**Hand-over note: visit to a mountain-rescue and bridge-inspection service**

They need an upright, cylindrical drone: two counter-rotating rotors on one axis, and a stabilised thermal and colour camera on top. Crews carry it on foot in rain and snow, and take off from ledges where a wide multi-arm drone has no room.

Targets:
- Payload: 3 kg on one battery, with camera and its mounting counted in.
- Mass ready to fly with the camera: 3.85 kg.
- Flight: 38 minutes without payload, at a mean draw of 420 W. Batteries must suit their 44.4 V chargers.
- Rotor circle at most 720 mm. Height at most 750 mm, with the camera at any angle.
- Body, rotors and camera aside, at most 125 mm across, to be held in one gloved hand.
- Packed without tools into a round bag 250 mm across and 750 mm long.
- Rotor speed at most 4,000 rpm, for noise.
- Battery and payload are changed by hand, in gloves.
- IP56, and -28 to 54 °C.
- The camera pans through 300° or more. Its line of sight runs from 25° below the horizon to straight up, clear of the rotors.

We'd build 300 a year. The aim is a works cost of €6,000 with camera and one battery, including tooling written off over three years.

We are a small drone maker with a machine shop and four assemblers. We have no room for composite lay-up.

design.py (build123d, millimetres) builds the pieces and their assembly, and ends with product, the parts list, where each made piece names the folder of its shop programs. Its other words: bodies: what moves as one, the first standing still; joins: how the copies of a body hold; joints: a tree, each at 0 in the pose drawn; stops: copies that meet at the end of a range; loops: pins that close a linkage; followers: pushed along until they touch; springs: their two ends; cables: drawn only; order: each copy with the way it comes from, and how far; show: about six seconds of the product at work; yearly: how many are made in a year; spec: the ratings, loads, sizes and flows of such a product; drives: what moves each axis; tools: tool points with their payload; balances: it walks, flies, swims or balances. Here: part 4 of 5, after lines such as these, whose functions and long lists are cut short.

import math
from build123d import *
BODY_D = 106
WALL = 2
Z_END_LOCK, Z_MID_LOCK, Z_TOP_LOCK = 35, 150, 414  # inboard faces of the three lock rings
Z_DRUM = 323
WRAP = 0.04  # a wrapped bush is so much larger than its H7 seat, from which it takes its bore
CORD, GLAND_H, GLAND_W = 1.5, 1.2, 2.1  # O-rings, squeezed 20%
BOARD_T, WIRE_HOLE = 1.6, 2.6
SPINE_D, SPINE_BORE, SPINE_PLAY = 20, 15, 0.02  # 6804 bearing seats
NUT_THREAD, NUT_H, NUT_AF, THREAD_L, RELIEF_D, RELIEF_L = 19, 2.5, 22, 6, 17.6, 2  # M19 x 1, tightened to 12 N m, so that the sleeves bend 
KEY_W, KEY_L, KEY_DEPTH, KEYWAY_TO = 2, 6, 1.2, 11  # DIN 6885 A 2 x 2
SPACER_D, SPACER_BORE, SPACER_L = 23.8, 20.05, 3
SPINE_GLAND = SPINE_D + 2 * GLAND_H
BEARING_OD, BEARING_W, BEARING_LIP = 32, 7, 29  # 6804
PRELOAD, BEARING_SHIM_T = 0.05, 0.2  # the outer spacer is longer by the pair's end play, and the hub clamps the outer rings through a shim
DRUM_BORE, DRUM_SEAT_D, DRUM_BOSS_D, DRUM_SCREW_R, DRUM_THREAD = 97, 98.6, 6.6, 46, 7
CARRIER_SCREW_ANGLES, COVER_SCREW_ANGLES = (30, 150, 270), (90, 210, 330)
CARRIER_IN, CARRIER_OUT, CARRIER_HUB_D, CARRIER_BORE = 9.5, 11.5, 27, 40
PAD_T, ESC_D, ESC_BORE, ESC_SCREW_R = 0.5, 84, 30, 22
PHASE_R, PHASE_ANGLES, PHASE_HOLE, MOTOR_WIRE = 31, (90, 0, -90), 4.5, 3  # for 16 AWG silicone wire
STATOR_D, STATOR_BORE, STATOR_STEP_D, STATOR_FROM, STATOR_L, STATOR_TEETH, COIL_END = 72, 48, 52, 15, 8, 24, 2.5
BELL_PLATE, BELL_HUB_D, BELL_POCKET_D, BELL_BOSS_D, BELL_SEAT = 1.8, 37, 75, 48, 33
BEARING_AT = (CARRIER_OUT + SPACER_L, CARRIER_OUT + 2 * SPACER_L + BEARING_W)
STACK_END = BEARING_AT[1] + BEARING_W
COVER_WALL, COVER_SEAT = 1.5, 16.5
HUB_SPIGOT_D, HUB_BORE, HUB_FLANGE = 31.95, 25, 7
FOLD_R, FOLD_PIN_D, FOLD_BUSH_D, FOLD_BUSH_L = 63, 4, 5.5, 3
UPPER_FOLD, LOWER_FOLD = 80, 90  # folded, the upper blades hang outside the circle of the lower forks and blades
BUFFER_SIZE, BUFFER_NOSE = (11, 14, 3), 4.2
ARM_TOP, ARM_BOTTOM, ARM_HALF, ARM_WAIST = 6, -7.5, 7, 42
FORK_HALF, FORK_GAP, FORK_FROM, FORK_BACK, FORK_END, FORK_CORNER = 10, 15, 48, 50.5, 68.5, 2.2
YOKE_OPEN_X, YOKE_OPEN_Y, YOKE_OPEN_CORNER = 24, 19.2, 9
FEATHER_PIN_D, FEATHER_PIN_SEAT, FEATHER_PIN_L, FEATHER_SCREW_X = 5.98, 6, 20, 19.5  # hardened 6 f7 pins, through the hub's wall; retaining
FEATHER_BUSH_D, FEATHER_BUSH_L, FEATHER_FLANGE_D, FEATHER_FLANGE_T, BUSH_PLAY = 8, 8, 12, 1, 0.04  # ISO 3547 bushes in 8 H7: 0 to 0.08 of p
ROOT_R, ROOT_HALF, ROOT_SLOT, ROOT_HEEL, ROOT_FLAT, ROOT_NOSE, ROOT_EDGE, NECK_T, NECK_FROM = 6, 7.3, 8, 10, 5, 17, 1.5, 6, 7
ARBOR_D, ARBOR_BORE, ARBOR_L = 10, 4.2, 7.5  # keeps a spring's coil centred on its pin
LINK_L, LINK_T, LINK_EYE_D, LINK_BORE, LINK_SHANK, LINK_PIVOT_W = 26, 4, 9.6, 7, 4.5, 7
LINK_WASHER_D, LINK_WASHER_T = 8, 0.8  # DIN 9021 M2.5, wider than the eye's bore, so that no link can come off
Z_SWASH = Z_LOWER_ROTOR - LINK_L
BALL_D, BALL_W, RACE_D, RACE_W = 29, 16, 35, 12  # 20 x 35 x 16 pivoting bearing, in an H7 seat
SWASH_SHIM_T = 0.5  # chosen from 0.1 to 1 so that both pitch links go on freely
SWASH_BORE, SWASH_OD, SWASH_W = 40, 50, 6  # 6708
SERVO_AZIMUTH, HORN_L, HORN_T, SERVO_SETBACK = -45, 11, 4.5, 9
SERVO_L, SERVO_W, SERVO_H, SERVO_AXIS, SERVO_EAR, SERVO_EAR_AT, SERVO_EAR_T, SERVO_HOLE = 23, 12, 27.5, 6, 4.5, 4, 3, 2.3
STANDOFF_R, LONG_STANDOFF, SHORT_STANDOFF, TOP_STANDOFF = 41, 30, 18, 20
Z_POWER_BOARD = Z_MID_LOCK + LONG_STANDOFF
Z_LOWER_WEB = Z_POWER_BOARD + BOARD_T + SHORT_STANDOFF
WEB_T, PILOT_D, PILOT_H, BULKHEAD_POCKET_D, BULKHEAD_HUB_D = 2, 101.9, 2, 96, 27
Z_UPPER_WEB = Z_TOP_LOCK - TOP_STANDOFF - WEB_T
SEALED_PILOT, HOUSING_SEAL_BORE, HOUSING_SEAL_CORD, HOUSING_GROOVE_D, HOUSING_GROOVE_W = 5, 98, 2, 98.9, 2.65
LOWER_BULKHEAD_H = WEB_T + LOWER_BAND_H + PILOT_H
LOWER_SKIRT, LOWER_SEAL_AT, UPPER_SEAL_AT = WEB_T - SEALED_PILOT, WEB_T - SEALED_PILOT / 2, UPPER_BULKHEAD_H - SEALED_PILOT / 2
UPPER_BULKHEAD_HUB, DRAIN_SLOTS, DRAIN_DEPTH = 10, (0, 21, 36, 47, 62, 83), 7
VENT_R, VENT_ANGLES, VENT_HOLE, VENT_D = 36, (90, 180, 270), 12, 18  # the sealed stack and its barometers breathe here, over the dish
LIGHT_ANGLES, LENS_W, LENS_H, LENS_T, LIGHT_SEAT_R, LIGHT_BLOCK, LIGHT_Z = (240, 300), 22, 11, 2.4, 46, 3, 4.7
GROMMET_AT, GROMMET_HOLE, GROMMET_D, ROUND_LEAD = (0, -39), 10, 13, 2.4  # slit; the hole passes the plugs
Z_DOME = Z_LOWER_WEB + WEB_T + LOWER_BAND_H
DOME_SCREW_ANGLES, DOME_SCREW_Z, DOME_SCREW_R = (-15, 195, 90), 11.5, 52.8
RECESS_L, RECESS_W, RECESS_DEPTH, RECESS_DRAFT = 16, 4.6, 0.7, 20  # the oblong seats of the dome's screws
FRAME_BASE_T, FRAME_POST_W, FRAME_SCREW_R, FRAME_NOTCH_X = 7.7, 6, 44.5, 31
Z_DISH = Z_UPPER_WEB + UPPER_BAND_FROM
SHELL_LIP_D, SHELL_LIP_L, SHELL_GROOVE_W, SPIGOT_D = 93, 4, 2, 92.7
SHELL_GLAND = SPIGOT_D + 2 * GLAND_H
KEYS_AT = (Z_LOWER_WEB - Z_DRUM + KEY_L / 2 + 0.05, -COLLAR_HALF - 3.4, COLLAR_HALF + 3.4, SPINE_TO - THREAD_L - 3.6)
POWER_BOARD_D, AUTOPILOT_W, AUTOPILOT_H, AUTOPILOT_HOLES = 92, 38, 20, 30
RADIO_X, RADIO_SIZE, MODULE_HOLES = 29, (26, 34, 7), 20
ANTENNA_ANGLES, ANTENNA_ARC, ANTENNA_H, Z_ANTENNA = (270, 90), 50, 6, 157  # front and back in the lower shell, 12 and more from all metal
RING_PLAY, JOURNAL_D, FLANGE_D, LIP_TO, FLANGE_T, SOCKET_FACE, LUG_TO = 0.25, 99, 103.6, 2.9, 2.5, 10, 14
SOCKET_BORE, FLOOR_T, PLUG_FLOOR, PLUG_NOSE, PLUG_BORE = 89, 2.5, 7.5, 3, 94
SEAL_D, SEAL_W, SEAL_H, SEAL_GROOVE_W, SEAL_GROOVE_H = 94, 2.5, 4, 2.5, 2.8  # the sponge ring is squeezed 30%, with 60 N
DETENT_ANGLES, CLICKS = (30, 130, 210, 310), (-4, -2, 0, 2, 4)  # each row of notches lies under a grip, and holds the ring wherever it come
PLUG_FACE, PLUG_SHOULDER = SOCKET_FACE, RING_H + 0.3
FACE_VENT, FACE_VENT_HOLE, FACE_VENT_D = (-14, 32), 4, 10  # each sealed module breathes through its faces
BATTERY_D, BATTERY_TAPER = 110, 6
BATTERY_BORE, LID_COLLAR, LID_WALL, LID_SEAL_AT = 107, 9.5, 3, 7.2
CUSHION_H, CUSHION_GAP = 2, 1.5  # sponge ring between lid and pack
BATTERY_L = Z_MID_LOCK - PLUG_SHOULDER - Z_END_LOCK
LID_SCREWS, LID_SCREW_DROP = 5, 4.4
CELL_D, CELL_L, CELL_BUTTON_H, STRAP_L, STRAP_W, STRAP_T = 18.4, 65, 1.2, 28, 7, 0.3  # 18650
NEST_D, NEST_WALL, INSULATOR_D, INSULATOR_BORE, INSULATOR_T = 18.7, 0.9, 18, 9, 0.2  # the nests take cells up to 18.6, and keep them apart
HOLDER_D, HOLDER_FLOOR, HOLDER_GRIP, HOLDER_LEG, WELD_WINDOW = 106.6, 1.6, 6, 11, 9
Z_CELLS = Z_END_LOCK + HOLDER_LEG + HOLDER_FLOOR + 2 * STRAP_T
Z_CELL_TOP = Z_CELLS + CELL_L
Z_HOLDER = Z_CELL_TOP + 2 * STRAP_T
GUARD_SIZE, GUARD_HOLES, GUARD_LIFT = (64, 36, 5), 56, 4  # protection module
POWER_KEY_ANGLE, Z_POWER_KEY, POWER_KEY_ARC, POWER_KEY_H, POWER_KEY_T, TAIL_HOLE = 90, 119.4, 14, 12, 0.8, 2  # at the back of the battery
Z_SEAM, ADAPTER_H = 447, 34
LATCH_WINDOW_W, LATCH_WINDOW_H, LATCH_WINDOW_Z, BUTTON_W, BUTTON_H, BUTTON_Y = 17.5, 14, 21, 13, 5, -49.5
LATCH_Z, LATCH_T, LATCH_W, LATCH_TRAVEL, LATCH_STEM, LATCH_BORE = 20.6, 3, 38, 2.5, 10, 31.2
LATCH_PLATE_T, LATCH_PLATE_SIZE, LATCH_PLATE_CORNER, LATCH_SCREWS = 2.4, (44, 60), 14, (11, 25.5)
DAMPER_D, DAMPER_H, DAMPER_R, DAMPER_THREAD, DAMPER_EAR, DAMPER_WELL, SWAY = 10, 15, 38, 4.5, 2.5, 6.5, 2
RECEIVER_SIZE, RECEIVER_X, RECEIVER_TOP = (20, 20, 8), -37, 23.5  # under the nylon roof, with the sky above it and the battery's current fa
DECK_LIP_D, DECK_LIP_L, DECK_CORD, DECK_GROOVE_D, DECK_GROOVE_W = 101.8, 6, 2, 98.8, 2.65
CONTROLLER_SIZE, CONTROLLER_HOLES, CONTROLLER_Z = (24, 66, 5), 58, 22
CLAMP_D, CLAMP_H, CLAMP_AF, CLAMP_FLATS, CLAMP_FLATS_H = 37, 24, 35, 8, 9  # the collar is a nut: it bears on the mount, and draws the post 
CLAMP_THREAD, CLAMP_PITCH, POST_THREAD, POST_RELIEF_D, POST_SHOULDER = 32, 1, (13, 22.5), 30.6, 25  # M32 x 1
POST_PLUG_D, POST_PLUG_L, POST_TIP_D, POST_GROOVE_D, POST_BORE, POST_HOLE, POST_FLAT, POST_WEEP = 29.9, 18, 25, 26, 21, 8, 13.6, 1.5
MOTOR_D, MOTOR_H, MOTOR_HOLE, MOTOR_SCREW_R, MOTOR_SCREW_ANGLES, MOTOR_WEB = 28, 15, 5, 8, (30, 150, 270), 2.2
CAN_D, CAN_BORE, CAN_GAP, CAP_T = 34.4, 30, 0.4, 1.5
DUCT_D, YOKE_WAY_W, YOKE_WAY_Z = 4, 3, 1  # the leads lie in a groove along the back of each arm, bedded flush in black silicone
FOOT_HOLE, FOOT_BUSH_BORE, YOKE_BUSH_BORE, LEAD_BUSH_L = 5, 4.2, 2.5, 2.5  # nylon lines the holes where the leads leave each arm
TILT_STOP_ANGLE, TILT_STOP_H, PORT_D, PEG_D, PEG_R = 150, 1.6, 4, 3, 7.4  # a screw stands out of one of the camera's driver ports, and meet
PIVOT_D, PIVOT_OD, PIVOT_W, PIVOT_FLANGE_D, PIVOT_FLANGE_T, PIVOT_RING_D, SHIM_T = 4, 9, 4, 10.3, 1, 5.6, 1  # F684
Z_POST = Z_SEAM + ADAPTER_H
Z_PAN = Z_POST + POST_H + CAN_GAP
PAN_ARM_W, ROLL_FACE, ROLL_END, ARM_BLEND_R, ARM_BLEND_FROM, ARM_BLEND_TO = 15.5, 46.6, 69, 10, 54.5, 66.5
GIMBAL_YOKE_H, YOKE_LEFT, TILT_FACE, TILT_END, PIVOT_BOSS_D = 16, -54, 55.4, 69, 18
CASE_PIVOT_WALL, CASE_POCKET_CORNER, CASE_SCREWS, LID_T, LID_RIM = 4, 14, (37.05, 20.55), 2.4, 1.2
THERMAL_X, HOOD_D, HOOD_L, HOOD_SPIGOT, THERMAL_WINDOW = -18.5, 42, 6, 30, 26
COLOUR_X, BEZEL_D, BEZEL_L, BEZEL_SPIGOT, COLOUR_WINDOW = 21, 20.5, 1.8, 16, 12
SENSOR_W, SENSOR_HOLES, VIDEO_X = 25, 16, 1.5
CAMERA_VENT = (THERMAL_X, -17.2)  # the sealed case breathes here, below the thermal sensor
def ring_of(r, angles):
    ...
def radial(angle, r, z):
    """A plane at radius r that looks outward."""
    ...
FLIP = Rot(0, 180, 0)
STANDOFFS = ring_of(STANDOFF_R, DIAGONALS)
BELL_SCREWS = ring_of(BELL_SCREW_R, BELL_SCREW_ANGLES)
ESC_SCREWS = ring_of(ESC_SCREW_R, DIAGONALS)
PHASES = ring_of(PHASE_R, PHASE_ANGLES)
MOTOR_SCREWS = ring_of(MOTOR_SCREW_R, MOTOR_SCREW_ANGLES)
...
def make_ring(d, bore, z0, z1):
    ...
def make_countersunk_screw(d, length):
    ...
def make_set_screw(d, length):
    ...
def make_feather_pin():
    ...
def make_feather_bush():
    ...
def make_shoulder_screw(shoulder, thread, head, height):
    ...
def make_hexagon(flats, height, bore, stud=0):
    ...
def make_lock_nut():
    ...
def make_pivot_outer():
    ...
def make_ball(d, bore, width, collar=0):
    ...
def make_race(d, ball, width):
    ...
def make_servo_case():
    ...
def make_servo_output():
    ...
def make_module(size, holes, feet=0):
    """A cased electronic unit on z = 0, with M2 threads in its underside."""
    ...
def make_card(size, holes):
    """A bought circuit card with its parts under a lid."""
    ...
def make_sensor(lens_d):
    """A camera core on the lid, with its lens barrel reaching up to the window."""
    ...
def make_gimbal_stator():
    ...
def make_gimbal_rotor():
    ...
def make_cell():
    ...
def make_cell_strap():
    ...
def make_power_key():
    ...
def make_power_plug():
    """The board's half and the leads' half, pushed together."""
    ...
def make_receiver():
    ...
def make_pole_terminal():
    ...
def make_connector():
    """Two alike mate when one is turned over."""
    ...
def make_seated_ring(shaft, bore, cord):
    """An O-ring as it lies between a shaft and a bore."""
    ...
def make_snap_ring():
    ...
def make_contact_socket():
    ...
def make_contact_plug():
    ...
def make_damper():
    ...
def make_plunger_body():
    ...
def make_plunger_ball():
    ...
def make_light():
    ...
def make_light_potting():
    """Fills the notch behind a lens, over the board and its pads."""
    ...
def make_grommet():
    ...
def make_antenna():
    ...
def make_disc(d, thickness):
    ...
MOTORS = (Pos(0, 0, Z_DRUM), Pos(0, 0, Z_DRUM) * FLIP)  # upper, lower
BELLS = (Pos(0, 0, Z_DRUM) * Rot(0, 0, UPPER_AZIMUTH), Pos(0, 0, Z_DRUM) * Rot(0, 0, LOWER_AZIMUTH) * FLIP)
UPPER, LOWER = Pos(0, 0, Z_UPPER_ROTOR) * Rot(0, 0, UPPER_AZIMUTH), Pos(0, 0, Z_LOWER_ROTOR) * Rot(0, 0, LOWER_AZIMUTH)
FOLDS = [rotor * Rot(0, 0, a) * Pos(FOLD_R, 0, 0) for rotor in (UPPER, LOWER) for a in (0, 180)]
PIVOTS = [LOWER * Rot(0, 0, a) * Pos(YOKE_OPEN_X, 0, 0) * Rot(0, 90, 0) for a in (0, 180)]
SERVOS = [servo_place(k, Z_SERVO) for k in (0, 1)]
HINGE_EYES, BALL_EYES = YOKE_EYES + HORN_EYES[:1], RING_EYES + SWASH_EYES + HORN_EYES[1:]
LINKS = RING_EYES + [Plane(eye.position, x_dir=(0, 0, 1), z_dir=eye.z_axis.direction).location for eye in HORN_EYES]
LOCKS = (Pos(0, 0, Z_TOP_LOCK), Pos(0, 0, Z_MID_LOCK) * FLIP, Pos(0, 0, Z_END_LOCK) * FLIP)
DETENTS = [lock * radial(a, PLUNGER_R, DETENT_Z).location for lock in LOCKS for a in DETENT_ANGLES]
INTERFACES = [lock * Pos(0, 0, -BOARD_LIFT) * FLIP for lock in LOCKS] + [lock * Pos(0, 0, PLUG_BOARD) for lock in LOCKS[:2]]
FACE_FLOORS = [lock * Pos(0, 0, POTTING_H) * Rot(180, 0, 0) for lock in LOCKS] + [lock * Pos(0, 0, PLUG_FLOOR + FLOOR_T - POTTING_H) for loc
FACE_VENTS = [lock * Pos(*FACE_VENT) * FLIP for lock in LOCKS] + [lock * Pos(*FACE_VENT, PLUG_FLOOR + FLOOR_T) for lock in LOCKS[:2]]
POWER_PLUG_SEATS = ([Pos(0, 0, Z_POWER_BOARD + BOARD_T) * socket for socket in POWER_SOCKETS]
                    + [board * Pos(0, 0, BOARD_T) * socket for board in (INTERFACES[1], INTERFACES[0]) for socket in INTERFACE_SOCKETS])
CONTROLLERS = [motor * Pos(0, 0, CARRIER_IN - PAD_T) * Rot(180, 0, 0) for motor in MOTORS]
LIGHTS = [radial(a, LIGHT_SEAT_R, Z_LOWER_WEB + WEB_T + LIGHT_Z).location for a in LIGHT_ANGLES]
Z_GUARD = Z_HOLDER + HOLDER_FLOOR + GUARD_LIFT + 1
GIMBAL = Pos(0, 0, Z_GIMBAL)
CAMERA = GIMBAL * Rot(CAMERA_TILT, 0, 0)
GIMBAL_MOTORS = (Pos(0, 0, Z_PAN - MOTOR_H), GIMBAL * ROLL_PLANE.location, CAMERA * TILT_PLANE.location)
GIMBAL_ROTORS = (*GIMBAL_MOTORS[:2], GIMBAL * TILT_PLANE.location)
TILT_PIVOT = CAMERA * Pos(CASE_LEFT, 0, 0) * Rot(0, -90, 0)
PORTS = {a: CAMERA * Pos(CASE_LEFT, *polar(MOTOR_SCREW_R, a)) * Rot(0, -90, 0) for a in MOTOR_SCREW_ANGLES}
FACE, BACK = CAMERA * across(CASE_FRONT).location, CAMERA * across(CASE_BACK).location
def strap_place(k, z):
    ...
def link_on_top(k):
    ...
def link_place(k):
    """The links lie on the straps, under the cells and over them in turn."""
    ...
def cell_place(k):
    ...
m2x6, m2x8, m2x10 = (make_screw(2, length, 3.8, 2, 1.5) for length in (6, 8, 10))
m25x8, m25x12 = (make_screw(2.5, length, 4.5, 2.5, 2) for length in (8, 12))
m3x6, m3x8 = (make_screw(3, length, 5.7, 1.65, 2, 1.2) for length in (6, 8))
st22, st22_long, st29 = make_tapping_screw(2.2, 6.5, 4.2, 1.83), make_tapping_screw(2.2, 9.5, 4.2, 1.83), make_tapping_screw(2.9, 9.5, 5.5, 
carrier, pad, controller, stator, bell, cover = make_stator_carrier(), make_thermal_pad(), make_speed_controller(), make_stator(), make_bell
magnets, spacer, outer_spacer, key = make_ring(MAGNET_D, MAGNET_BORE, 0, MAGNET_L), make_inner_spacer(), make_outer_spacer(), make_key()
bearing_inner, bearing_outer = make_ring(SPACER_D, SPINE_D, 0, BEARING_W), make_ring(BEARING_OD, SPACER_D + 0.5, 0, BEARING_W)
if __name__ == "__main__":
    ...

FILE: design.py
    upper_blade, lower_blade, fold_spring = make_upper_blade(), make_lower_blade(), make_fold_spring()
    fold_pin, fold_nut, buffer, arbor = make_shoulder_screw(20, 5, 7, 3), make_lock_nut(), make_fold_buffer(), make_ring(ARBOR_D, ARBOR_BORE, -ARBOR_L / 2, ARBOR_L / 2)
    pivot_screw, pivot_shim = make_shoulder_screw(PIVOT_W + SHIM_T, 4, PIVOT_RING_D, 2.5), make_ring(PIVOT_RING_D, PIVOT_D + 0.1, 0, SHIM_T)
    pivot_inner, pivot_outer = make_ring(PIVOT_RING_D, PIVOT_D, 0, PIVOT_W), make_pivot_outer()
    link, link_bush, link_sleeve = make_link(), make_ring(LINK_BORE, 4, -3.4, 3.4), make_ring(3.96, 2.6, -LINK_PIVOT_W / 2, LINK_PIVOT_W / 2)
    link_ball, link_race = make_ball(5.6, 2.55, LINK_PIVOT_W, 3.6), make_race(LINK_BORE, 5.6, 3)
    servo_case, servo_output, spine_nut = make_servo_case(), make_servo_output(), make_hexagon(NUT_AF, NUT_H, NUT_THREAD)
    long_standoff, short_standoff, top_standoff = make_hexagon(5.5, LONG_STANDOFF, 3, 7), make_hexagon(5.5, SHORT_STANDOFF, 3), make_hexagon(5.5, TOP_STANDOFF, 3)
    lens, light, ring, socket, seal = make_light_lens(), make_light(), make_lock_ring(), make_lock_socket(), make_ring(SEAL_D + SEAL_W, SEAL_D - SEAL_W, 0, SEAL_H)
    plunger, plunger_ball, interface, connector = make_plunger_body(), make_plunger_ball(), make_interface_board(), make_connector()
    cell, strap, motor_cap, gimbal_stator, gimbal_rotor = make_cell(), make_cell_strap(), make_motor_cap(), make_gimbal_stator(), make_gimbal_rotor()
    lead_bush, pole, link_washer, phase_potting = make_lead_bush(), make_pole_terminal(), make_ring(LINK_WASHER_D, 2.7, 0, LINK_WASHER_T), make_ring(PHASE_HOLE, MOTOR_WIRE, 0, CARRIER_OUT - CARRIER_IN)
    housing_seal = make_seated_ring(HOUSING_GROOVE_D, BODY_D - 2 * WALL, HOUSING_SEAL_CORD)
    spine_seal, socket_seal = make_seated_ring(SPINE_D, SPINE_GLAND, CORD), make_seated_ring(SPIGOT_D, SHELL_GLAND, CORD)
    module_holes = [(0, s * MODULE_HOLES / 2) for s in (1, -1)]
    guard_holes, controller_holes = [(s * GUARD_HOLES / 2, 0) for s in (1, -1)], [(0, s * CONTROLLER_HOLES / 2) for s in (1, -1)]
    fold_bush, feather_pin, feather_bush = make_ring(FOLD_BUSH_D + WRAP, FOLD_PIN_D + BUSH_PLAY, ROOT_HALF - FOLD_BUSH_L, ROOT_HALF), make_feather_pin(), make_feather_bush()
    m3x5_set, m4x4_set, lid_screw = make_set_screw(3, 5), make_set_screw(PORT_D, CASE_PIVOT_WALL), make_countersunk_screw(2.2, 6.5)
    bearing_shim, grommet, vent, power_plug = make_ring(BEARING_OD - 0.1, BEARING_LIP, 0, BEARING_SHIM_T), make_grommet(), make_disc(VENT_D, 0.3), make_power_plug()
    insulator, connector_potting, face_vent = make_ring(INSULATOR_D, INSULATOR_BORE, 0, INSULATOR_T), make_connector_potting(), make_disc(FACE_VENT_D, 0.3)
    damper, antenna, light_potting = make_damper(), make_antenna(), make_light_potting()
    assembly = Compound(children=[
        Pos(0, 0, Z_DRUM) * make_spine(),  # Spine-1
        *[Plane((0, SPINE_D / 2 - KEY_DEPTH, Z_DRUM + z), x_dir=(0, 0, 1), z_dir=(0, 1, 0)).location * key for z in KEYS_AT],  # Key
        *[Plane((0, 0, Z_DRUM), x_dir=(0, 1, 0), z_dir=(side, 0, 0)).location * lead_bush for side in (1, -1)],  # Lead bush
        Pos(0, 0, Z_DRUM) * make_drum(),  # Ribbed drum-1
        *[motor * carrier for motor in MOTORS],  # Stator carrier
        *[motor * Pos(*p, CARRIER_OUT) * m25x8 for motor in MOTORS for p in ring_of(DRUM_SCREW_R, CARRIER_SCREW_ANGLES)],  # Carrier screw
        *[motor * Pos(0, 0, CARRIER_IN - PAD_T) * pad for motor in MOTORS],  # Thermal pad
        *[place * controller for place in CONTROLLERS],  # Speed controller
        *[place * Pos(*p, BOARD_T) * m2x6 for place in CONTROLLERS for p in ESC_SCREWS],  # Controller screw
        *[motor * Pos(*p, CARRIER_IN) * phase_potting for motor in MOTORS for p in PHASES],  # Phase potting
        *[motor * Pos(0, 0, STATOR_FROM) * stator for motor in MOTORS],  # Motor stator
        *[place * Pos(0, 0, MAGNET_FROM) * magnets for place in BELLS],  # Motor magnet ring
        *[place * bell for place in BELLS],  # Motor bell
        *[motor * Pos(0, 0, z - SPACER_L) * spacer for motor in MOTORS for z in BEARING_AT],  # Inner spacer
        *[motor * Pos(0, 0, BEARING_AT[1] - SPACER_L) * outer_spacer for motor in MOTORS],  # Outer spacer
        *[motor * Pos(0, 0, z) * bearing_inner for motor in MOTORS for z in BEARING_AT],  # Rotor bearing inner ring
        *[motor * Pos(0, 0, z + k * PRELOAD) * bearing_outer for motor in MOTORS for k, z in enumerate(BEARING_AT)],  # Rotor bearing outer ring
        *[motor * Pos(0, 0, STACK_END + PRELOAD) * bearing_shim for motor in MOTORS],  # Bearing shim
        *[motor * cover for motor in MOTORS],  # Drum cover
        *[motor * Pos(*p, COVER_SEAT) * m25x12 for motor in MOTORS for p in ring_of(DRUM_SCREW_R, COVER_SCREW_ANGLES)],  # Cover screw
        UPPER * make_upper_hub(),  # Upper hub-1
        LOWER * FLIP * make_lower_hub(),  # Lower hub-1
        *[place * Pos(*p, BELL_SEAT + HUB_FLANGE) * m25x12 for place in BELLS for p in BELL_SCREWS],  # Hub screw with thread lock
        LOWER * make_yoke(),  # Feathering yoke-1
        *[place * feather_bush for place in PIVOTS],  # Feathering bush
        *[place * Pos(0, 0, HUB_BORE / 2 + 0.1 - YOKE_OPEN_X) * feather_pin for place in PIVOTS],  # Feathering pin
        *[LOWER * Pos(side * FEATHER_SCREW_X, 0, FEATHER_PIN_D / 2 + 5) * m3x5_set for side in (1, -1)],  # Pin set screw with thread lock
        *[fold * upper_blade for fold in FOLDS[:2]],  # Upper rotor blade
        *[fold * lower_blade for fold in FOLDS[2:]],  # Lower rotor blade
        *[fold * Rot(side * 90, 0, 0) * fold_bush for fold in FOLDS for side in (1, -1)],  # Fold bush
        *[fold * fold_spring for fold in FOLDS],  # Fold spring
        *[fold * Rot(90, 0, 0) * arbor for fold in FOLDS],  # Spring arbor
        *[fold * Pos(-BUFFER_NOSE, 0, ARM_BOTTOM - BUFFER_SIZE[2]) * buffer for fold in FOLDS[:2]],  # Fold buffer
        *[fold * Rot(90, 0, 0) * Pos(0, 0, FORK_HALF - 20) * fold_pin for fold in FOLDS],  # Fold pin
        *[fold * Rot(-90, 0, 0) * Pos(0, 0, FORK_HALF) * fold_nut for fold in FOLDS],  # Fold pin lock nut
        Pos(0, 0, Z_DRUM + STACK_END) * make_upper_sleeve(),  # Upper sleeve-1
        Pos(0, 0, Z_DRUM - STACK_END) * make_ring(SPACER_D, SPACER_BORE, -SWASH_SHIM_T, 0),  # Swash shim-1
        Pos(0, 0, Z_SWASH + BALL_W / 2) * make_hub_sleeve(),  # Hub sleeve-1
        Pos(0, 0, Z_LOWER_WEB + LOWER_BULKHEAD_H) * make_swash_sleeve(),  # Swash sleeve-1
        Pos(0, 0, Z_SWASH) * make_ball(BALL_D, SPINE_D, BALL_W),  # Swash ball-1
        Pos(0, 0, Z_SWASH) * make_race(RACE_D, BALL_D, RACE_W),  # Swash race-1
        Pos(0, 0, Z_SWASH + RACE_W / 2 + 0.05) * make_snap_ring(),  # Swash snap ring-1
        Pos(0, 0, Z_SWASH) * Rot(0, 0, SERVO_AZIMUTH) * make_fixed_ring(),  # Swashplate fixed ring-1
        Pos(0, 0, Z_SWASH) * make_ring(SWASH_BORE + 3.2, SWASH_BORE, -SWASH_W / 2, SWASH_W / 2),  # Swash bearing inner ring-1
        Pos(0, 0, Z_SWASH) * make_ring(SWASH_OD, SWASH_BORE + 3.6, -SWASH_W / 2, SWASH_W / 2),  # Swash bearing outer ring-1
        Pos(0, 0, -LINK_L) * LOWER * make_turning_ring(),  # Swashplate turning ring-1
        *[place * link for place in LINKS],  # Link
        *[eye * link_bush for eye in HINGE_EYES],  # Link bush
        *[eye * link_sleeve for eye in HINGE_EYES],  # Link sleeve
        *[eye * link_race for eye in BALL_EYES],  # Link race
        *[eye * link_ball for eye in BALL_EYES],  # Link ball
        *[eye * Pos(0, 0, LINK_PIVOT_W / 2) * link_washer for eye in HINGE_EYES + BALL_EYES],  # Link washer
        *[eye * Pos(0, 0, LINK_PIVOT_W / 2 + LINK_WASHER_T) * m25x12 for eye in HINGE_EYES + BALL_EYES],  # Link screw with thread lock
        *[servo * servo_case for servo in SERVOS],  # Servo case
        *[servo * servo_output for servo in SERVOS],  # Servo output
        *[servo * Pos(x, 0, -SERVO_EAR_AT - SERVO_EAR_T - FRAME_POST_W) * FLIP * m2x10 for servo in SERVOS for x in SERVO_HOLES],  # Servo screw with thread lock
        Pos(0, 0, Z_LOWER_WEB + WEB_T) * make_servo_frame(),  # Servo frame-1
        *[Pos(*p, Z_LOWER_WEB) * FLIP * st22 for p in FRAME_SCREWS],  # Frame screw
        Pos(0, 0, Z_LOWER_WEB) * make_lower_bulkhead(),  # Lower bulkhead-1
        Pos(*GROMMET_AT, Z_LOWER_WEB) * grommet,  # Grommet-1
        *[place * light for place in LIGHTS],  # Light
        *[Pos(0, 0, Z_LOWER_WEB + WEB_T) * Rot(0, 0, a) * lens for a in LIGHT_ANGLES],  # Light lens
        *[Pos(0, 0, Z_LOWER_WEB + WEB_T) * Rot(0, 0, a) * light_potting for a in LIGHT_ANGLES],  # Light potting
        Pos(0, 0, Z_DOME) * make_front_dome(),  # Front dome half-1
        Pos(0, 0, Z_DOME) * make_back_dome(),  # Back dome half-1
        *[radial(a, DOME_SCREW_R - RECESS_DEPTH, Z_DOME + DOME_SCREW_Z).location * st22 for a in DOME_SCREW_ANGLES],  # Dome screw
        Pos(0, 0, Z_UPPER_WEB) * make_upper_bulkhead(),  # Upper bulkhead-1
        *[Pos(*p, Z_UPPER_WEB + WEB_T) * vent for p in VENTS],  # Vent
        *[Pos(0, 0, z) * spine_seal for z in (Z_UPPER_WEB - UPPER_BULKHEAD_HUB + GLAND_W / 2, Z_LOWER_WEB + LOWER_BULKHEAD_H - GLAND_W / 2)],  # Spine seal
        Pos(0, 0, Z_DISH) * make_upper_dish(),  # Upper dish-1
        *[Pos(*p, Z_UPPER_WEB - WALL) * FLIP * m25x8 for p in DISH_SCREWS],  # Dish screw
        *[place * spine_nut for place in (Pos(0, 0, Z_UPPER_WEB + WEB_T), Pos(0, 0, Z_LOWER_WEB) * FLIP)],  # Spine nut with thread lock
        *[Pos(*p, Z_UPPER_WEB + WEB_T) * top_standoff for p in STANDOFFS],  # Top standoff
        *[Pos(*p, Z_POWER_BOARD + BOARD_T) * short_standoff for p in STANDOFFS],  # Short standoff
        *[Pos(*p, Z_MID_LOCK) * long_standoff for p in STANDOFFS],  # Long standoff
        *[Pos(*p, z) * turn * m3x8 for z, turn in ((Z_UPPER_WEB, FLIP), (Z_LOWER_WEB + WEB_T, Pos())) for p in STANDOFFS],  # Standoff screw
        *[lock * Pos(*p, FLOOR_T) * m3x8 for lock in LOCKS[:2] for p in STANDOFFS],  # Socket screw
        Pos(0, 0, Z_POWER_BOARD) * make_power_board(),  # Power board-1
        *[seat * power_plug for seat in POWER_PLUG_SEATS],  # Power plug
        Pos(0, 0, Z_POWER_BOARD) * FLIP * make_module((AUTOPILOT_W, AUTOPILOT_W, AUTOPILOT_H), AUTOPILOT_SCREWS, 3),  # Autopilot-1
        *[Pos(*p, Z_POWER_BOARD + BOARD_T) * m2x6 for p in AUTOPILOT_SCREWS],  # Autopilot screw
        Pos(RADIO_X, 0, Z_UPPER_WEB + WEB_T) * make_module(RADIO_SIZE, module_holes),  # Radio-1
        *[Pos(*p, Z_UPPER_WEB) * FLIP * m2x6 for p in MODULE_SCREWS],  # Module screw
        *[Pos(0, 0, Z_ANTENNA) * Rot(0, 0, a) * antenna for a in ANTENNA_ANGLES],  # Antenna
        *[Pos(0, 0, z) * housing_seal for z in (Z_UPPER_WEB + UPPER_SEAL_AT, Z_LOWER_WEB + LOWER_SEAL_AT)],  # Housing seal
        Pos(0, 0, Z_MID_LOCK) * make_lower_shell(),  # Lower shell-1
        Pos(0, 0, Z_TOP_LOCK) * FLIP * make_upper_shell(),  # Upper shell-1
        *[lock * socket for lock in LOCKS],  # Lock socket
        *[lock * ring for lock in LOCKS],  # Lock ring
        *[lock * Pos(0, 0, SOCKET_FACE - SEAL_GROOVE_H) * seal for lock in LOCKS],  # Lock seal
        *[lock * Pos(0, 0, -SHELL_LIP_L / 2) * socket_seal for lock in LOCKS],  # Socket seal
        *[place * plunger for place in DETENTS],  # Plunger body
        *[place * plunger_ball for place in DETENTS],  # Plunger ball
        *[place * interface for place in INTERFACES],  # Interface board
        *[place * connector for place in INTERFACES],  # Module connector
        *[place * connector_potting for place in FACE_FLOORS],  # Connector potting
        *[place * face_vent for place in FACE_VENTS],  # Face vent
        *[place * Pos(*p, BOARD_T) * st22 for place in INTERFACES for p in INTERFACE_SCREWS],  # Interface screw
        LOCKS[1] * make_battery_lid(),  # Battery lid-1
        LOCKS[1] * Pos(0, 0, PLUG_SHOULDER + LID_SEAL_AT) * make_seated_ring(BATTERY_BORE - 2 * GLAND_H, BATTERY_BORE, CORD),  # Lid seal-1
        Pos(0, 0, Z_CUSHION) * make_ring(HOLDER_D, HOLDER_D - 2 * SEAL_W, 0, CUSHION_H),  # Pack cushion-1
        Pos(0, 0, Z_END_LOCK) * make_battery_shell(),  # Battery shell-1
        *[radial(a, BATTERY_D / 2, Z_END_LOCK + BATTERY_L - LID_SCREW_DROP).location * lid_screw for a in LID_SCREW_ANGLES],  # Battery lid screw
        Pos(0, 0, Z_POWER_KEY) * Rot(0, 0, POWER_KEY_ANGLE) * make_power_key(),  # Power key-1
        Pos(0, 0, Z_END_LOCK + HOLDER_LEG) * make_lower_cell_holder(),  # Lower cell holder-1
        *[LOCKS[2] * Pos(*p, FLOOR_T) * st29 for p in STANDOFFS],  # Holder screw
        *[cell_place(k) * cell for k in range(len(CELLS))],  # Cell
        *[cell_place(k) * Pos(0, 0, CELL_L - CELL_BUTTON_H) * insulator for k in range(len(CELLS))],  # Cell insulator
        *[strap_place(k, z) * strap for z in (Z_CELLS - STRAP_T, Z_CELL_TOP) for k in PAIRS],  # Cell strap

        *[link_place(k) * strap for k in SENSED],  # Series link
        *[Pos(*p, Z_CELL_TOP + STRAP_T) * pole for p in PACK_POLES],  # Pole terminal
        Pos(0, 0, Z_HOLDER) * make_upper_cell_holder(),  # Upper cell holder-1
        Pos(0, 0, Z_GUARD) * make_card(GUARD_SIZE, guard_holes),  # Battery protection module-1
        *[Pos(*p, Z_GUARD + BOARD_T) * st22 for p in guard_holes],  # Protection screw
        LOCKS[2] * make_cap_plug(),  # Cap plug-1
        LOCKS[2] * make_end_cap(),  # End cap-1
        LOCKS[0] * make_adapter_base(),  # Adapter base-1
        LOCKS[0] * Pos(0, 0, CONTROLLER_Z) * make_card(CONTROLLER_SIZE, controller_holes),  # Gimbal controller-1
        *[LOCKS[0] * Pos(*p, CONTROLLER_Z + BOARD_T) * st22 for p in controller_holes],  # Gimbal controller screw
        Pos(0, 0, Z_SEAM) * make_adapter_dome(),  # Adapter dome-1
        Pos(RECEIVER_X, 0, Z_SEAM + RECEIVER_TOP) * make_receiver(),  # Satellite receiver-1
        Pos(0, 0, Z_SEAM) * make_adapter_deck(),  # Adapter deck-1
        *[Pos(*p, Z_SEAM) * FLIP * st22 for p in DECK_SCREWS],  # Deck screw
        Pos(0, 0, Z_SEAM) * make_lead_potting(),  # Lead potting-1
        *[Pos(*p, Z_SEAM + DAMPER_SEAT) * damper for p in DAMPERS],  # Gimbal damper
        *[Pos(*p, Z_SEAM + z) * turn * m3x6 for z, turn in ((LATCH_FLOOR + DAMPER_EAR, Pos()), (DAMPER_SEAT - DAMPER_EAR, FLIP)) for p in DAMPERS],  # Damper screw with thread lock
        Pos(0, 0, Z_SEAM) * make_gimbal_mount(),  # Gimbal mount-1
        Pos(0, 0, Z_SEAM - DECK_LIP_L / 2) * make_seated_ring(DECK_GROOVE_D, BODY_D - 2 * WALL, DECK_CORD),  # Adapter seal-1
        *[LOCKS[0] * Pos(*p, PLUG_FLOOR) * FLIP * st22_long for p in ADAPTER_SCREWS],  # Adapter screw
        Pos(0, 0, Z_SEAM + LATCH_Z) * make_latch(),  # Latch-1
        Pos(0, BUTTON_Y, Z_SEAM + LATCH_Z + LATCH_T / 2) * make_latch_button(),  # Latch button-1
        Pos(0, LATCH_BACK, Z_SEAM + LATCH_Z + LATCH_T / 2) * Rot(-90, 0, 0) * make_latch_spring(),  # Latch spring-1
        Pos(0, 0, Z_SEAM + LATCH_FLOOR) * make_latch_plate(),  # Latch plate-1
        Pos(0, 0, Z_SEAM + CUP_FLOOR) * make_contact_socket(),  # Gimbal contact socket-1
        Pos(0, 0, Z_POST - POST_PLUG_L) * make_contact_plug(),  # Gimbal contact plug-1
        *[Pos(*p, Z_SEAM + LATCH_FLOOR - LATCH_PLATE_T) * FLIP * st22_long for p in LATCH_PLATE_SCREWS],  # Latch plate screw
        Pos(0, 0, Z_POST) * make_gimbal_post(),  # Gimbal post-1
        Pos(0, 0, Z_POST) * make_clamp_nut(),  # Gimbal clamp nut-1
        *[place * gimbal_stator for place in GIMBAL_MOTORS],  # Gimbal motor stator
        *[place * gimbal_rotor for place in GIMBAL_ROTORS],  # Gimbal motor rotor
        *[place * Pos(*p, -MOTOR_WEB) * FLIP * m2x6 for place in GIMBAL_MOTORS[:2] for p in MOTOR_SCREWS],  # Stator screw
        *[GIMBAL_MOTORS[2] * Pos(*p, -TILT_CAN_FLOOR - WALL) * FLIP * m2x8 for p in MOTOR_SCREWS],  # Tilt stator screw
        *[place * Pos(*p, MOTOR_H + MOTOR_WEB) * m2x6 for place in GIMBAL_ROTORS for p in MOTOR_SCREWS],  # Rotor screw
        GIMBAL * make_pan_arm(),  # Pan arm-1
        GIMBAL * make_gimbal_yoke(),  # Gimbal yoke-1
        *[GIMBAL * place * motor_cap for place in (Pos(0, ROLL_END + 0.5, 0) * Rot(-90, 0, 0), Pos(TILT_END, 0, 0) * Rot(0, 90, 0))],  # Motor cap
        GIMBAL_MOTORS[2] * make_tilt_can(),  # Tilt can-1
        GIMBAL_MOTORS[2] * make_ring(MOTOR_HOLE + 1.95, 5.6, -TILT_CAN_FLOOR - WALL, 0),  # Cable bush-1
        Pos(0, 0, Z_PAN) * make_ring(FOOT_HOLE - 0.05, FOOT_BUSH_BORE, 0, LEAD_BUSH_L),  # Foot bush-1
        GIMBAL * YOKE_WINDOW.offset(YOKE_WAY[-1][1] - CAN_D / 2).location * make_ring(YOKE_WAY_W - 0.05, YOKE_BUSH_BORE, 0, LEAD_BUSH_L),  # Yoke bush-1
        TILT_PIVOT * pivot_shim,  # Pivot shim-1
        TILT_PIVOT * Pos(0, 0, SHIM_T) * pivot_inner,  # Pivot bearing inner ring-1
        TILT_PIVOT * Pos(0, 0, SHIM_T) * pivot_outer,  # Pivot bearing outer ring-1
        TILT_PIVOT * pivot_screw,  # Pivot screw with thread lock-1
        CAMERA * make_camera_case(),  # Camera case-1
        PORTS[TILT_STOP_ANGLE] * Pos(0, 0, TILT_STOP_H) * make_set_screw(PORT_D, 6),  # Tilt stop screw with thread lock-1
        *[port * m4x4_set for a, port in PORTS.items() if a != TILT_STOP_ANGLE],  # Port screw with thread lock
        CAMERA * make_camera_lid(),  # Camera lid-1
        BACK * Pos(*CAMERA_VENT, -LID_T) * FLIP * face_vent,  # Camera vent-1
        *[BACK * Pos(*p, -LID_T) * FLIP * m2x6 for p in LID_CORNERS],  # Camera lid screw
        *[BACK * Pos(*p, -LID_T) * FLIP * m2x6 for p in SENSOR_SCREWS],  # Sensor screw
        BACK * Pos(THERMAL_X, 0, 0) * make_sensor(23),  # Thermal sensor-1
        BACK * Pos(COLOUR_X, 0, 0) * make_sensor(14),  # Colour sensor-1
        BACK * Pos(VIDEO_X, 0, 0) * make_module((7, 38, 40), [(0, s * SENSOR_HOLES / 2) for s in (1, -1)]),  # Video processor-1
        FACE * Pos(THERMAL_X, 0, 0) * make_thermal_hood(),  # Thermal hood-1
        FACE * Pos(COLOUR_X, 0, 0) * make_colour_bezel(),  # Colour bezel-1
        FACE * Pos(THERMAL_X, 0, -1) * make_disc(THERMAL_WINDOW, 1.2),  # Thermal window-1
        FACE * Pos(COLOUR_X, 0, -1) * make_disc(COLOUR_WINDOW, 1.2),  # Colour window-1
    ])


# ================================================================ the product
def of(name, *numbers):
    return [f"{name}-{k}" for k in numbers]


def span(name, first, last):
    return of(name, *range(first, last + 1))


def xyz(place, *point):
    return [round(v, 3) for v in (place * Pos(*point)).position]


def way(place, *direction):
    return [round(v, 5) for v in (place * Pos(*direction)).position - place.position]


def made(folder, material, finish, **more):
    return {"folder": folder, "material": material, "finish": finish, **more}


def unit(name, material, finish, grams, threads=()):
    return {"bought": name, "material": material, "finish": finish, "grams": grams, **({"threads": list(threads)} if threads else {})}


def screw(name):
    """Machine screws are locked: by thread lock, or by a nylon patch where they bear on polycarbonate."""
    return {"bought": name, "material": "stainless steel A2", "finish": "blackened steel"}


def o_ring(bore, cord):
    return {"bought": f"ORING {bore}x{cord}", "material": "silicone"}


def female(d, pitch, points, z0, z1):
    return [{"male": False, "d": d, "pitch": pitch, "from": [x, y, z0], "to": [x, y, z1]} for x, y in points]


def male(d, pitch, z0, z1):
    return [{"male": True, "d": d, "pitch": pitch, "from": [0, 0, z0], "to": [0, 0, z1]}]


def put(copies, come=None, travel=None, **more):
    return {"put": [copies] if isinstance(copies, str) else copies, **({"from": list(come), "travel": travel} if come else {}), **more}


def group(name, *steps):
    return {"group": name, "steps": list(steps)}


def cable(d, colour, *runs):
    """runs: a body's name, then the corners that lie on it, from the core on. Each corner is rounded."""
    corners, body, radius = [], "core", BEND * d
    for item in runs:
        if isinstance(item, str):
            body = item
        else:
            corners.append((body, Vector(item)))
    ways = [(b - a).normalized() for (_, a), (_, b) in zip(corners, corners[1:])]
    through = [(*corners[0], ways[0])]
    for (body, at), before, after in zip(corners[1:], ways, ways[1:]):
        half = math.radians(before.get_angle(after)) / 2
        run, rise = radius * math.tan(half), radius * math.tan(half / 2) / (2 * math.cos(half))
        middle = (body, at + (after - before) * rise, (before + after).normalized())
        through += [(body, at - before * run, before), middle, (body, at + after * run, after)] if run > 0.3 else [middle]
    through.append((*corners[-1], ways[-1]))
    return {"d": d, "finish": colour + " rubber", "through": [[body, [round(v, 2) for v in at], [round(v, 3) for v in heading]] for body, at, heading in through]}


AL, AL7, AL_SHEET, AL_CAST, NYLON, FILLED, BLADE_PLASTIC = "aluminium 6061-T6", "aluminium 7075-T6", "aluminium 5052-H32", "aluminium A356", "PA12", "PA6-GF30", "PPS-GF40"
BLACK, GLOSS, MATT = "#1c1c1e anodised aluminium", "#2b2b2d plastic", "#333335 plastic"
MOTOR_UNIT = "frameless brushless outrunner motor 72 x 8, 110 rpm/V, 1.3 N m, 1 kW, varnished"
GIMBAL_UNIT = "brushless gimbal motor 28 x 15, 0.06 N m, hollow shaft, with sealed stainless bearings, potted windings and potted magnetic encoder"
SERVO_UNIT = "servo 23 x 12 x 27.5, metal gears 250:1, 7.4 V, 0.62 N m, waterproof, with position sensor, sealed lead socket, tapped lugs and aluminium horn"
PIVOT_UNIT, SWASH_UNIT = "flanged ball bearing F684-2RS, 4 x 9 x 4, stainless", "thin section ball bearing 6708-2RS, 40 x 50 x 6, stainless"
BALL_UNIT, EYE_UNIT = "pivoting bearing 20 x 35 x 16, hard-anodised aluminium ball in a polymer race", "spherical plain bearing 2.5 x 7 x 7, stainless"
PLUNGER_UNIT = "ball plunger, smooth body 3 x 4, stainless, 2 to 4 N"
X, Y, Z, MINUS_X, MINUS_Y, MINUS_Z = (1, 0, 0), (0, 1, 0), (0, 0, 1), (-1, 0, 0), (0, -1, 0), (0, 0, -1)
AXIS = [(0, 0)]
PAIR = [(0, s * MODULE_HOLES / 2) for s in (1, -1)]
SENSOR_PAIR = [(0, s * SENSOR_HOLES / 2) for s in (1, -1)]
LOCK_NAMES = ("camera lock", "battery lock", "cap lock")
SOCKETS, PLUGS = of("Lock socket", 1, 2, 3), ["Adapter base-1", "Battery lid-1", "Cap plug-1"]
BLADE_NAMES = ("upper blade 1", "upper blade 2", "lower blade 1", "lower blade 2")
BLADES = of("Upper rotor blade", 1, 2) + of("Lower rotor blade", 1, 2)
FORKS = ["Upper hub-1"] * 2 + ["Feathering yoke-1"] * 2
BUFFERS = of("Fold buffer", 1, 2)
FORK_BODIES = ["upper rotor"] * 2 + ["yoke"] * 2
FOLD_ANGLES = [UPPER_FOLD] * 2 + [LOWER_FOLD] * 2
DETENT_NAMES = [f"{name} detent {n}" for name in LOCK_NAMES for n in range(1, len(DETENT_ANGLES) + 1)]

PIECES = {
    "Spine": made("spine", AL7, BLACK),
    "Lead bush": made("lead_bush", NYLON, MATT),
    "Ribbed drum": made("ribbed_drum", "aluminium 6063-T6", "#3a3a3c anodised aluminium"),
    "Stator carrier": made("stator_carrier", AL, BLACK),
    "Thermal pad": made("thermal_pad", "silicone", "grey rubber"),
    "Speed controller": made("speed_controller", "FR4", "green plastic"),
    "Motor bell": made("motor_bell", AL, BLACK),
    "Inner spacer": made("inner_spacer", AL, BLACK),
    "Outer spacer": made("outer_spacer", AL, BLACK),
    "Upper sleeve": made("upper_sleeve", AL, BLACK),
    "Hub sleeve": made("hub_sleeve", AL7, BLACK),
    "Swash sleeve": made("swash_sleeve", AL7, BLACK),
    "Drum cover": made("drum_cover", "PC", GLOSS),
    "Upper hub": made("upper_hub", AL7, BLACK),
    "Lower hub": made("lower_hub", AL7, BLACK),
    "Feathering yoke": made("feathering_yoke", AL7, BLACK),
    "Upper rotor blade": made("upper_blade", BLADE_PLASTIC, "black plastic"),
    "Lower rotor blade": made("lower_blade", BLADE_PLASTIC, "black plastic"),
    "Fold spring": made("fold_spring", "stainless spring steel 301", "stainless steel", flexible=True),
    "Fold buffer": made("fold_buffer", "rubber", "black rubber"),  # EPDM, 60 Shore A
    "Swashplate fixed ring": made("fixed_ring", AL7, BLACK),
    "Swashplate turning ring": made("turning_ring", AL7, BLACK),
    "Link": made("link", AL7, BLACK),
    "Servo frame": made("servo_frame", NYLON, MATT),
    "Lower bulkhead": made("lower_bulkhead", AL, "#3a3a3c anodised aluminium"),
    "Upper bulkhead": made("upper_bulkhead", AL, "#3a3a3c anodised aluminium"),
    "Light lens": made("light_lens", "PC", "clear"),
    "Front dome half": made("front_dome", "PC", GLOSS),
    "Back dome half": made("back_dome", "PC", GLOSS),
    "Upper dish": made("upper_dish", "PC", GLOSS),
    "Lower shell": made("lower_shell", "PC", GLOSS),
    "Upper shell": made("upper_shell", "PC", GLOSS),
    "Power board": made("power_board", "FR4", "green plastic"),
    "Interface board": made("interface_board", "FR4", "green plastic"),
    "Lock socket": made("lock_socket", FILLED, MATT),
    "Lock ring": made("lock_ring", FILLED, "#3c3c3e plastic"),
    "Battery lid": made("battery_lid", FILLED, MATT),
    "Battery shell": made("battery_shell", "PC", GLOSS),
    "Lower cell holder": made("lower_cell_holder", NYLON, MATT),
    "Upper cell holder": made("upper_cell_holder", NYLON, MATT),
    "Cap plug": made("cap_plug", NYLON, MATT),
    "End cap": made("end_cap", "PC", GLOSS),
    "Adapter base": made("adapter_base", FILLED, MATT),
    "Adapter dome": made("adapter_dome", NYLON, MATT),
    "Adapter deck": made("adapter_deck", FILLED, MATT),
    "Gimbal mount": made("gimbal_mount", NYLON, MATT),
    "Latch": made("latch", AL_SHEET, BLACK),
    "Latch button": made("latch_button", NYLON, "#55555a plastic"),
    "Latch plate": made("latch_plate", NYLON, MATT),
    "Latch spring": made("latch_spring", "stainless steel 304", "stainless steel"),
    "Gimbal post": made("gimbal_post", AL, "#3a3a3c anodised aluminium", threads=male(CLAMP_THREAD, CLAMP_PITCH, *POST_THREAD)),
    "Gimbal clamp nut": made("clamp_nut", AL, "#3a3a3c anodised aluminium", threads=female(CLAMP_THREAD, CLAMP_PITCH, AXIS, 0, CLAMP_H)),
    "Pan arm": made("pan_arm", AL_CAST, "#1e1e20 paint"),
    "Gimbal yoke": made("gimbal_yoke", AL_CAST, "#1e1e20 paint"),
    "Motor cap": made("motor_cap", AL, BLACK),
    "Tilt can": made("tilt_can", AL, BLACK),
    "Camera case": made("camera_case", AL, BLACK),
    "Camera lid": made("camera_lid", AL, BLACK),
    "Thermal hood": made("thermal_hood", AL, BLACK),
    "Colour bezel": made("colour_bezel", AL, BLACK),

    "Motor stator": unit(MOTOR_UNIT, "electrical steel and copper", "copper", 135),
    "Motor magnet ring": unit(MOTOR_UNIT, "steel and neodymium", "steel", 42),
    "Rotor bearing inner ring": {"bought": "BEARING 6804"},  # the stainless 6804-2RS, sealed on both sides
    "Rotor bearing outer ring": {"bought": "BEARING 6804"},
    "Pivot bearing inner ring": unit(PIVOT_UNIT, "stainless steel", "steel", 0.4),
    "Pivot bearing outer ring": unit(PIVOT_UNIT, "stainless steel", "steel", 0.8),
    "Swash bearing inner ring": unit(SWASH_UNIT, "stainless steel", "steel", 9),
    "Swash bearing outer ring": unit(SWASH_UNIT, "stainless steel", "steel", 14),
    "Swash ball": unit(BALL_UNIT, "aluminium", "aluminium", 12),
    "Swash race": unit(BALL_UNIT, "polymer", "black plastic", 6),
    "Swash snap ring": unit("bore circlip, plain snap ring SB 35 x 1.2, groove 36.3 x 1.3", "stainless spring steel", "steel", 2.2),
    "Link washer": unit("large washer DIN 9021 M2.5, 2.7 x 8 x 0.8, stainless", "stainless steel", "steel", 0.28),
    "Link ball": unit(EYE_UNIT, "stainless steel", "steel", 0.5),
    "Link race": unit(EYE_UNIT, "stainless steel", "steel", 0.4),
    "Link bush": unit("plain polymer bush 4 x 7 x 6.8", "acetal", "white plastic", 0.3),
    "Link sleeve": unit("ground spacer sleeve 2.6 x 4 x 7, stainless", "stainless steel", "steel", 0.4),
    "Pivot shim": unit("shim ring 4 x 5.6 x 1, stainless", "stainless steel", "steel", 0.1),
    "Bearing shim": unit("shim ring 29 x 31.9 x 0.2, stainless, chosen to clamp the bearings", "stainless steel", "steel", 0.2),
    "Swash shim": unit("shim ring 20 x 23.8 x 0.5, stainless, chosen to suit the pitch links", "stainless steel", "steel", 0.5),
    "Fold bush": unit("wrapped composite bush 4 x 5.5 x 3, PTFE on bronze", "bronze and PTFE", "bronze", 0.26),
    "Spring arbor": unit("nylon spacer 4.2 x 10 x 7.5", "PA6", "black plastic", 0.55),
    "Feathering bush": unit("flanged composite bush 6 x 8 x 8, flange 12, PTFE on bronze", "bronze and PTFE", "bronze", 1.79),
    "Feathering pin": unit("hardened and ground pivot pin 6 f7 x 20, stainless", "hardened stainless steel", "steel", 4.44),
    "Key": unit("parallel key DIN6885 A 2 x 2 x 6, stainless", "stainless steel", "steel", 0.2),
    "Servo case": unit(SERVO_UNIT, "aluminium", BLACK, 18, female(2, 0.4, [(x, 0) for x in SERVO_HOLES], -SERVO_EAR_AT - SERVO_EAR_T, -SERVO_EAR_AT)),
    "Servo output": unit(SERVO_UNIT, "aluminium", "aluminium", 2, female(2.5, 0.45, [(HORN_L, 0)], SERVO_SETBACK - LINK_PIVOT_W / 2, SERVO_SETBACK - LINK_PIVOT_W / 2 - HORN_T)),
    "Gimbal motor stator": unit(GIMBAL_UNIT, "aluminium, steel and copper", BLACK, 19, female(2, 0.4, MOTOR_SCREWS, 0, 4.8)),
    "Gimbal motor rotor": unit(GIMBAL_UNIT, "aluminium and neodymium", BLACK, 15, female(2, 0.4, MOTOR_SCREWS, MOTOR_H, MOTOR_H - 4.6)),
    "Cell": unit("lithium-ion cell 18650, 3.7 V 3 Ah, 30 A, in a sleeved, nickel-plated steel can", "steel", "green paint", 46.6),
    "Cell insulator": unit("self-adhesive fish-paper insulating ring for 18650 cells, 18 x 9 x 0.2", "fish paper", "green paint", 0.04),
    "Cell strap": unit("pure nickel cell tab 28 x 7 x 0.3, 25 A", "nickel", "nickel", 0.5),
    "Series link": unit("nickel-clad copper cell tab 28 x 7 x 0.3, 60 A", "copper", "nickel", 0.5),
    "Power key": unit("self-adhesive membrane switch 13 x 12 with lamp and tail, IP67", "polyester", "black plastic", 0.3),
    "Power plug": unit("power connector XT30PW-F, right-angle board half with its mate, 30 A peak", "PA66 and gold-plated brass", "yellow plastic", 2.2),
    "Pole terminal": unit("solder cup terminal 5 x 3 for 14 AWG wire, 50 A, tinned copper", "copper", "copper", 0.28),
    "Battery protection module": unit("lithium-ion battery protection module 12S, 44.4 V 6 Ah, 60 A, with balancer, precharge switch, fuse, thermistor, key and presence inputs and bus-powered CAN", "FR4", "blue plastic", 28),
    "Autopilot": unit("autopilot module 5 V 2.5 W, three damped inertial units, two barometers, compass", "aluminium and plastic", "orange plastic", 36, female(2, 0.4, AUTOPILOT_SCREWS, 0, 5)),
    "Radio": unit("data and video radio module 2.4 GHz, 5 V 6 W, with two aerial sockets", "aluminium", "aluminium", 14, female(2, 0.4, PAIR, 0, 5)),
    "Satellite receiver": unit("RTK satellite receiver module 20 x 20 x 8 with patch antenna, compass and CAN bus, potted, IP67, 5 V 0.5 W", "ceramic and FR4", "white plastic", 9),
    "Antenna": unit("flexible adhesive antenna 2.4 GHz", "polyimide", "black plastic", 0.5),
    "Gimbal controller": unit("three-axis gimbal controller with motor drivers and 12 V converter, 60 V in", "FR4", "blue plastic", 14),
    "Thermal sensor": unit("thermal camera core 640 x 512 with lens, 5 V 1 W", "aluminium", BLACK, 38, female(2, 0.4, SENSOR_PAIR, 0, 5)),
    "Colour sensor": unit("colour camera module 1080p with lens, 5 V 2 W", "aluminium", BLACK, 26, female(2, 0.4, SENSOR_PAIR, 0, 5)),
    "Video processor": unit("video encoder module with inertial sensor, 12 V 3 W", "FR4", "blue plastic", 14, female(2, 0.4, SENSOR_PAIR, 0, 5)),
    "Thermal window": unit("germanium window 26 x 1.2", "germanium", "#4a4c58 plastic", 3.4),
    "Colour window": unit("glass window 12 x 1.2", "glass", "clear", 0.4),
    "Module connector": unit("floating blind-mate connector, hermaphroditic, shrouded, sealed to IP67 unmated, 240 ways, 0.8 pitch, takes up 1 mm each way, 14 to 15.5 mated height, 1.2 A a contact", "LCP and gold-plated contacts", "black plastic", 6),
    "Light": unit("white LED 1 W 3 V on metal-core board 16 x 8", "aluminium", "white plastic", 0.8),
    "Gimbal contact socket": unit("spring contact connector, socket half, 32 ways, 20 across, 2 A a contact, 1.5 mm travel, keyed, potted, with face seal", "LCP and gold-plated contacts", "black plastic", 3),
    "Gimbal contact plug": unit("spring contact connector, pad half, 32 ways, 23 across, 2 A a contact, keyed, potted", "LCP and gold-plated contacts", "black plastic", 3.5),
    "Gimbal damper": unit("gel bobbin mount 10 x 15, M3 female at both ends, 3 N/mm, 0.6 N/mm in shear", "silicone gel and stainless steel", "black rubber", 2.8,
                          female(3, 0.5, AXIS, 0, DAMPER_THREAD) + female(3, 0.5, AXIS, DAMPER_H, DAMPER_H - DAMPER_THREAD)),
    "Lock seal": unit("closed-cell foam seal, spliced ring 94 x 2.5 x 4", "foam", "black foam", 0.9),
    "Pack cushion": unit("closed-cell foam strip, spliced ring 104 x 2.5 x 2", "foam", "black foam", 0.5),
    "Housing seal": o_ring(HOUSING_SEAL_BORE, HOUSING_SEAL_CORD),
    "Spine seal": o_ring(19.5, CORD),
    "Socket seal": o_ring(92, CORD),
    "Lid seal": o_ring(103, CORD),
    "Adapter seal": o_ring(98, DECK_CORD),
    "Vent": unit("self-adhesive membrane vent 18 x 0.3 on a polyester carrier, IP67", "polyester", "white plastic", 0.1),
    "Face vent": unit("self-adhesive membrane vent 10 x 0.3 on a polyester carrier, IP67", "polyester", "white plastic", 0.03),
    "Camera vent": unit("self-adhesive membrane vent 10 x 0.3 on a black polyester carrier, IP67", "polyester", "black plastic", 0.03),
    "Connector potting": unit("flexible polyurethane potting compound", "polyurethane", "grey rubber", 0.4),
    "Phase potting": unit("silicone potting compound", "silicone", "grey rubber", 0.02),  # poured round the phase wire, which fills its bore
    "Lead potting": unit("flexible polyurethane potting compound", "polyurethane", "grey rubber", 0.3),
    "Light potting": unit("clear silicone potting compound", "silicone", "clear", 0.6),
    "Cable bush": unit("nylon cable bush 7 x 5.6 x 3.9", "PA6", "white plastic", 0.1),
    "Foot bush": unit("nylon cable bush 5 x 4.2 x 2.5", "PA6", "white plastic", 0.02),
    "Yoke bush": unit("nylon cable bush 3 x 2.5 x 2.5", "PA6", "white plastic", 0.01),
    "Grommet": unit("slit rubber sealing grommet for a 10 mm hole and three 2.4 mm leads, 2 mm panel, IP66", "rubber EPDM", "black rubber", 0.6),
    "Plunger body": unit(PLUNGER_UNIT, "stainless steel", "steel", 0.15),
    "Plunger ball": unit(PLUNGER_UNIT, "stainless steel", "steel", 0.03),
    "Spine nut with thread lock": unit("hex lock nut M19x1, 22 across flats, 2.5 high", "stainless steel", "steel", 3, female(NUT_THREAD, 1, AXIS, 0, NUT_H)),
    "Top standoff": unit("hexagon standoff M3 x 20, female-female, aluminium", "aluminium", BLACK, 1.1, female(3, 0.5, AXIS, 0, TOP_STANDOFF)),
    "Short standoff": unit("hexagon standoff M3 x 18, female-female, aluminium", "aluminium", BLACK, 1, female(3, 0.5, AXIS, 0, SHORT_STANDOFF)),
    "Long standoff": unit("hexagon standoff M3 x 30, male-female, aluminium", "aluminium", BLACK, 2, female(3, 0.5, AXIS, 0, LONG_STANDOFF / 2) + male(3, 0.5, LONG_STANDOFF, LONG_STANDOFF + 7)),
    "Fold pin": unit("shoulder screw 4 x 20, M3, stainless", "stainless steel", "blackened steel", 3, male(3, 0.5, 0, -5)),
    "Pivot screw with thread lock": unit("shoulder screw 4 x 5, M3, small head, stainless", "stainless steel", "blackened steel", 1.1, male(3, 0.5, 0, -4)),
    "Fold pin lock nut": screw("ISO10511 M3"),
    **{name: screw("ISO4762 M2x6") for name in ("Controller screw", "Autopilot screw", "Module screw", "Stator screw", "Rotor screw", "Camera lid screw", "Sensor screw")},
    "Tilt stator screw": screw("ISO4762 M2x8"),
    "Servo screw with thread lock": screw("ISO4762 M2x10"),
    "Damper screw with thread lock": screw("ISO7380 M3x6"),
    **{name: screw("ISO4762 M2.5x8") for name in ("Carrier screw", "Dish screw")},
    **{name: screw("ISO4762 M2.5x12") for name in ("Cover screw", "Hub screw with thread lock", "Link screw with thread lock")},
    **{name: screw("ISO7380 M3x8") for name in ("Standoff screw", "Socket screw")},
    **{name: screw("TAPPING 2.2x6.5") for name in ("Deck screw", "Frame screw", "Dome screw", "Interface screw", "Protection screw", "Gimbal controller screw")},
    **{name: screw("TAPPING 2.2x9.5") for name in ("Adapter screw", "Latch plate screw")},
    "Battery lid screw": unit("countersunk tapping screw ISO 7050 2.2 x 6.5, stainless", "stainless steel A2", "stainless steel", 0.15, male(2.2, -0.8, -1.1, -6.5)),
    "Pin set screw with thread lock": screw("ISO4026 M3x5"),
    "Tilt stop screw with thread lock": screw("ISO4026 M4x6"),
    "Port screw with thread lock": screw("ISO4026 M4x4"),
    "Holder screw": screw("TAPPING 2.9x9.5"),
}

LINK_SCREW, HUB_SCREW, PIVOT_SCREW, PIN_SCREW = "Link screw with thread lock", "Hub screw with thread lock", "Pivot screw with thread lock", "Pin set screw with thread lock"
DAMPER_SCREW, SERVO_SCREW = "Damper screw with thread lock", "Servo screw with thread lock"
PORT_SCREWS = ["Tilt stop screw with thread lock-1", *of("Port screw with thread lock", 1, 2)]


def detents_of(k):
    """The numbers of the plungers in lock k."""
    return range((k - 1) * len(DETENT_ANGLES) + 1, k * len(DETENT_ANGLES) + 1)


def strap_on(k, top):
    """The strap on the top or the bottom of cell k."""
    return f"Cell strap-{k // 2 + 1 + top * len(PAIRS)}"


def series_links(top):
    return [f"Series link-{n}" for n, k in enumerate(SENSED, 1) if link_on_top(k) == top]


def link_pins(*numbers):
    return of(LINK_SCREW, *numbers) + of("Link washer", *numbers)


def bell_set(k):
    return [f"Motor bell-{k}", f"Motor magnet ring-{k}", f"Outer spacer-{k}", f"Bearing shim-{k}", *span("Rotor bearing outer ring", 2 * k - 1, 2 * k), *span(HUB_SCREW, 4 * k - 3, 4 * k)]


def fork_set(*numbers):
    return [f"{name}-{k}" for k in numbers for name in ("Fold pin", "Fold pin lock nut", "Fold spring", "Spring arbor")]
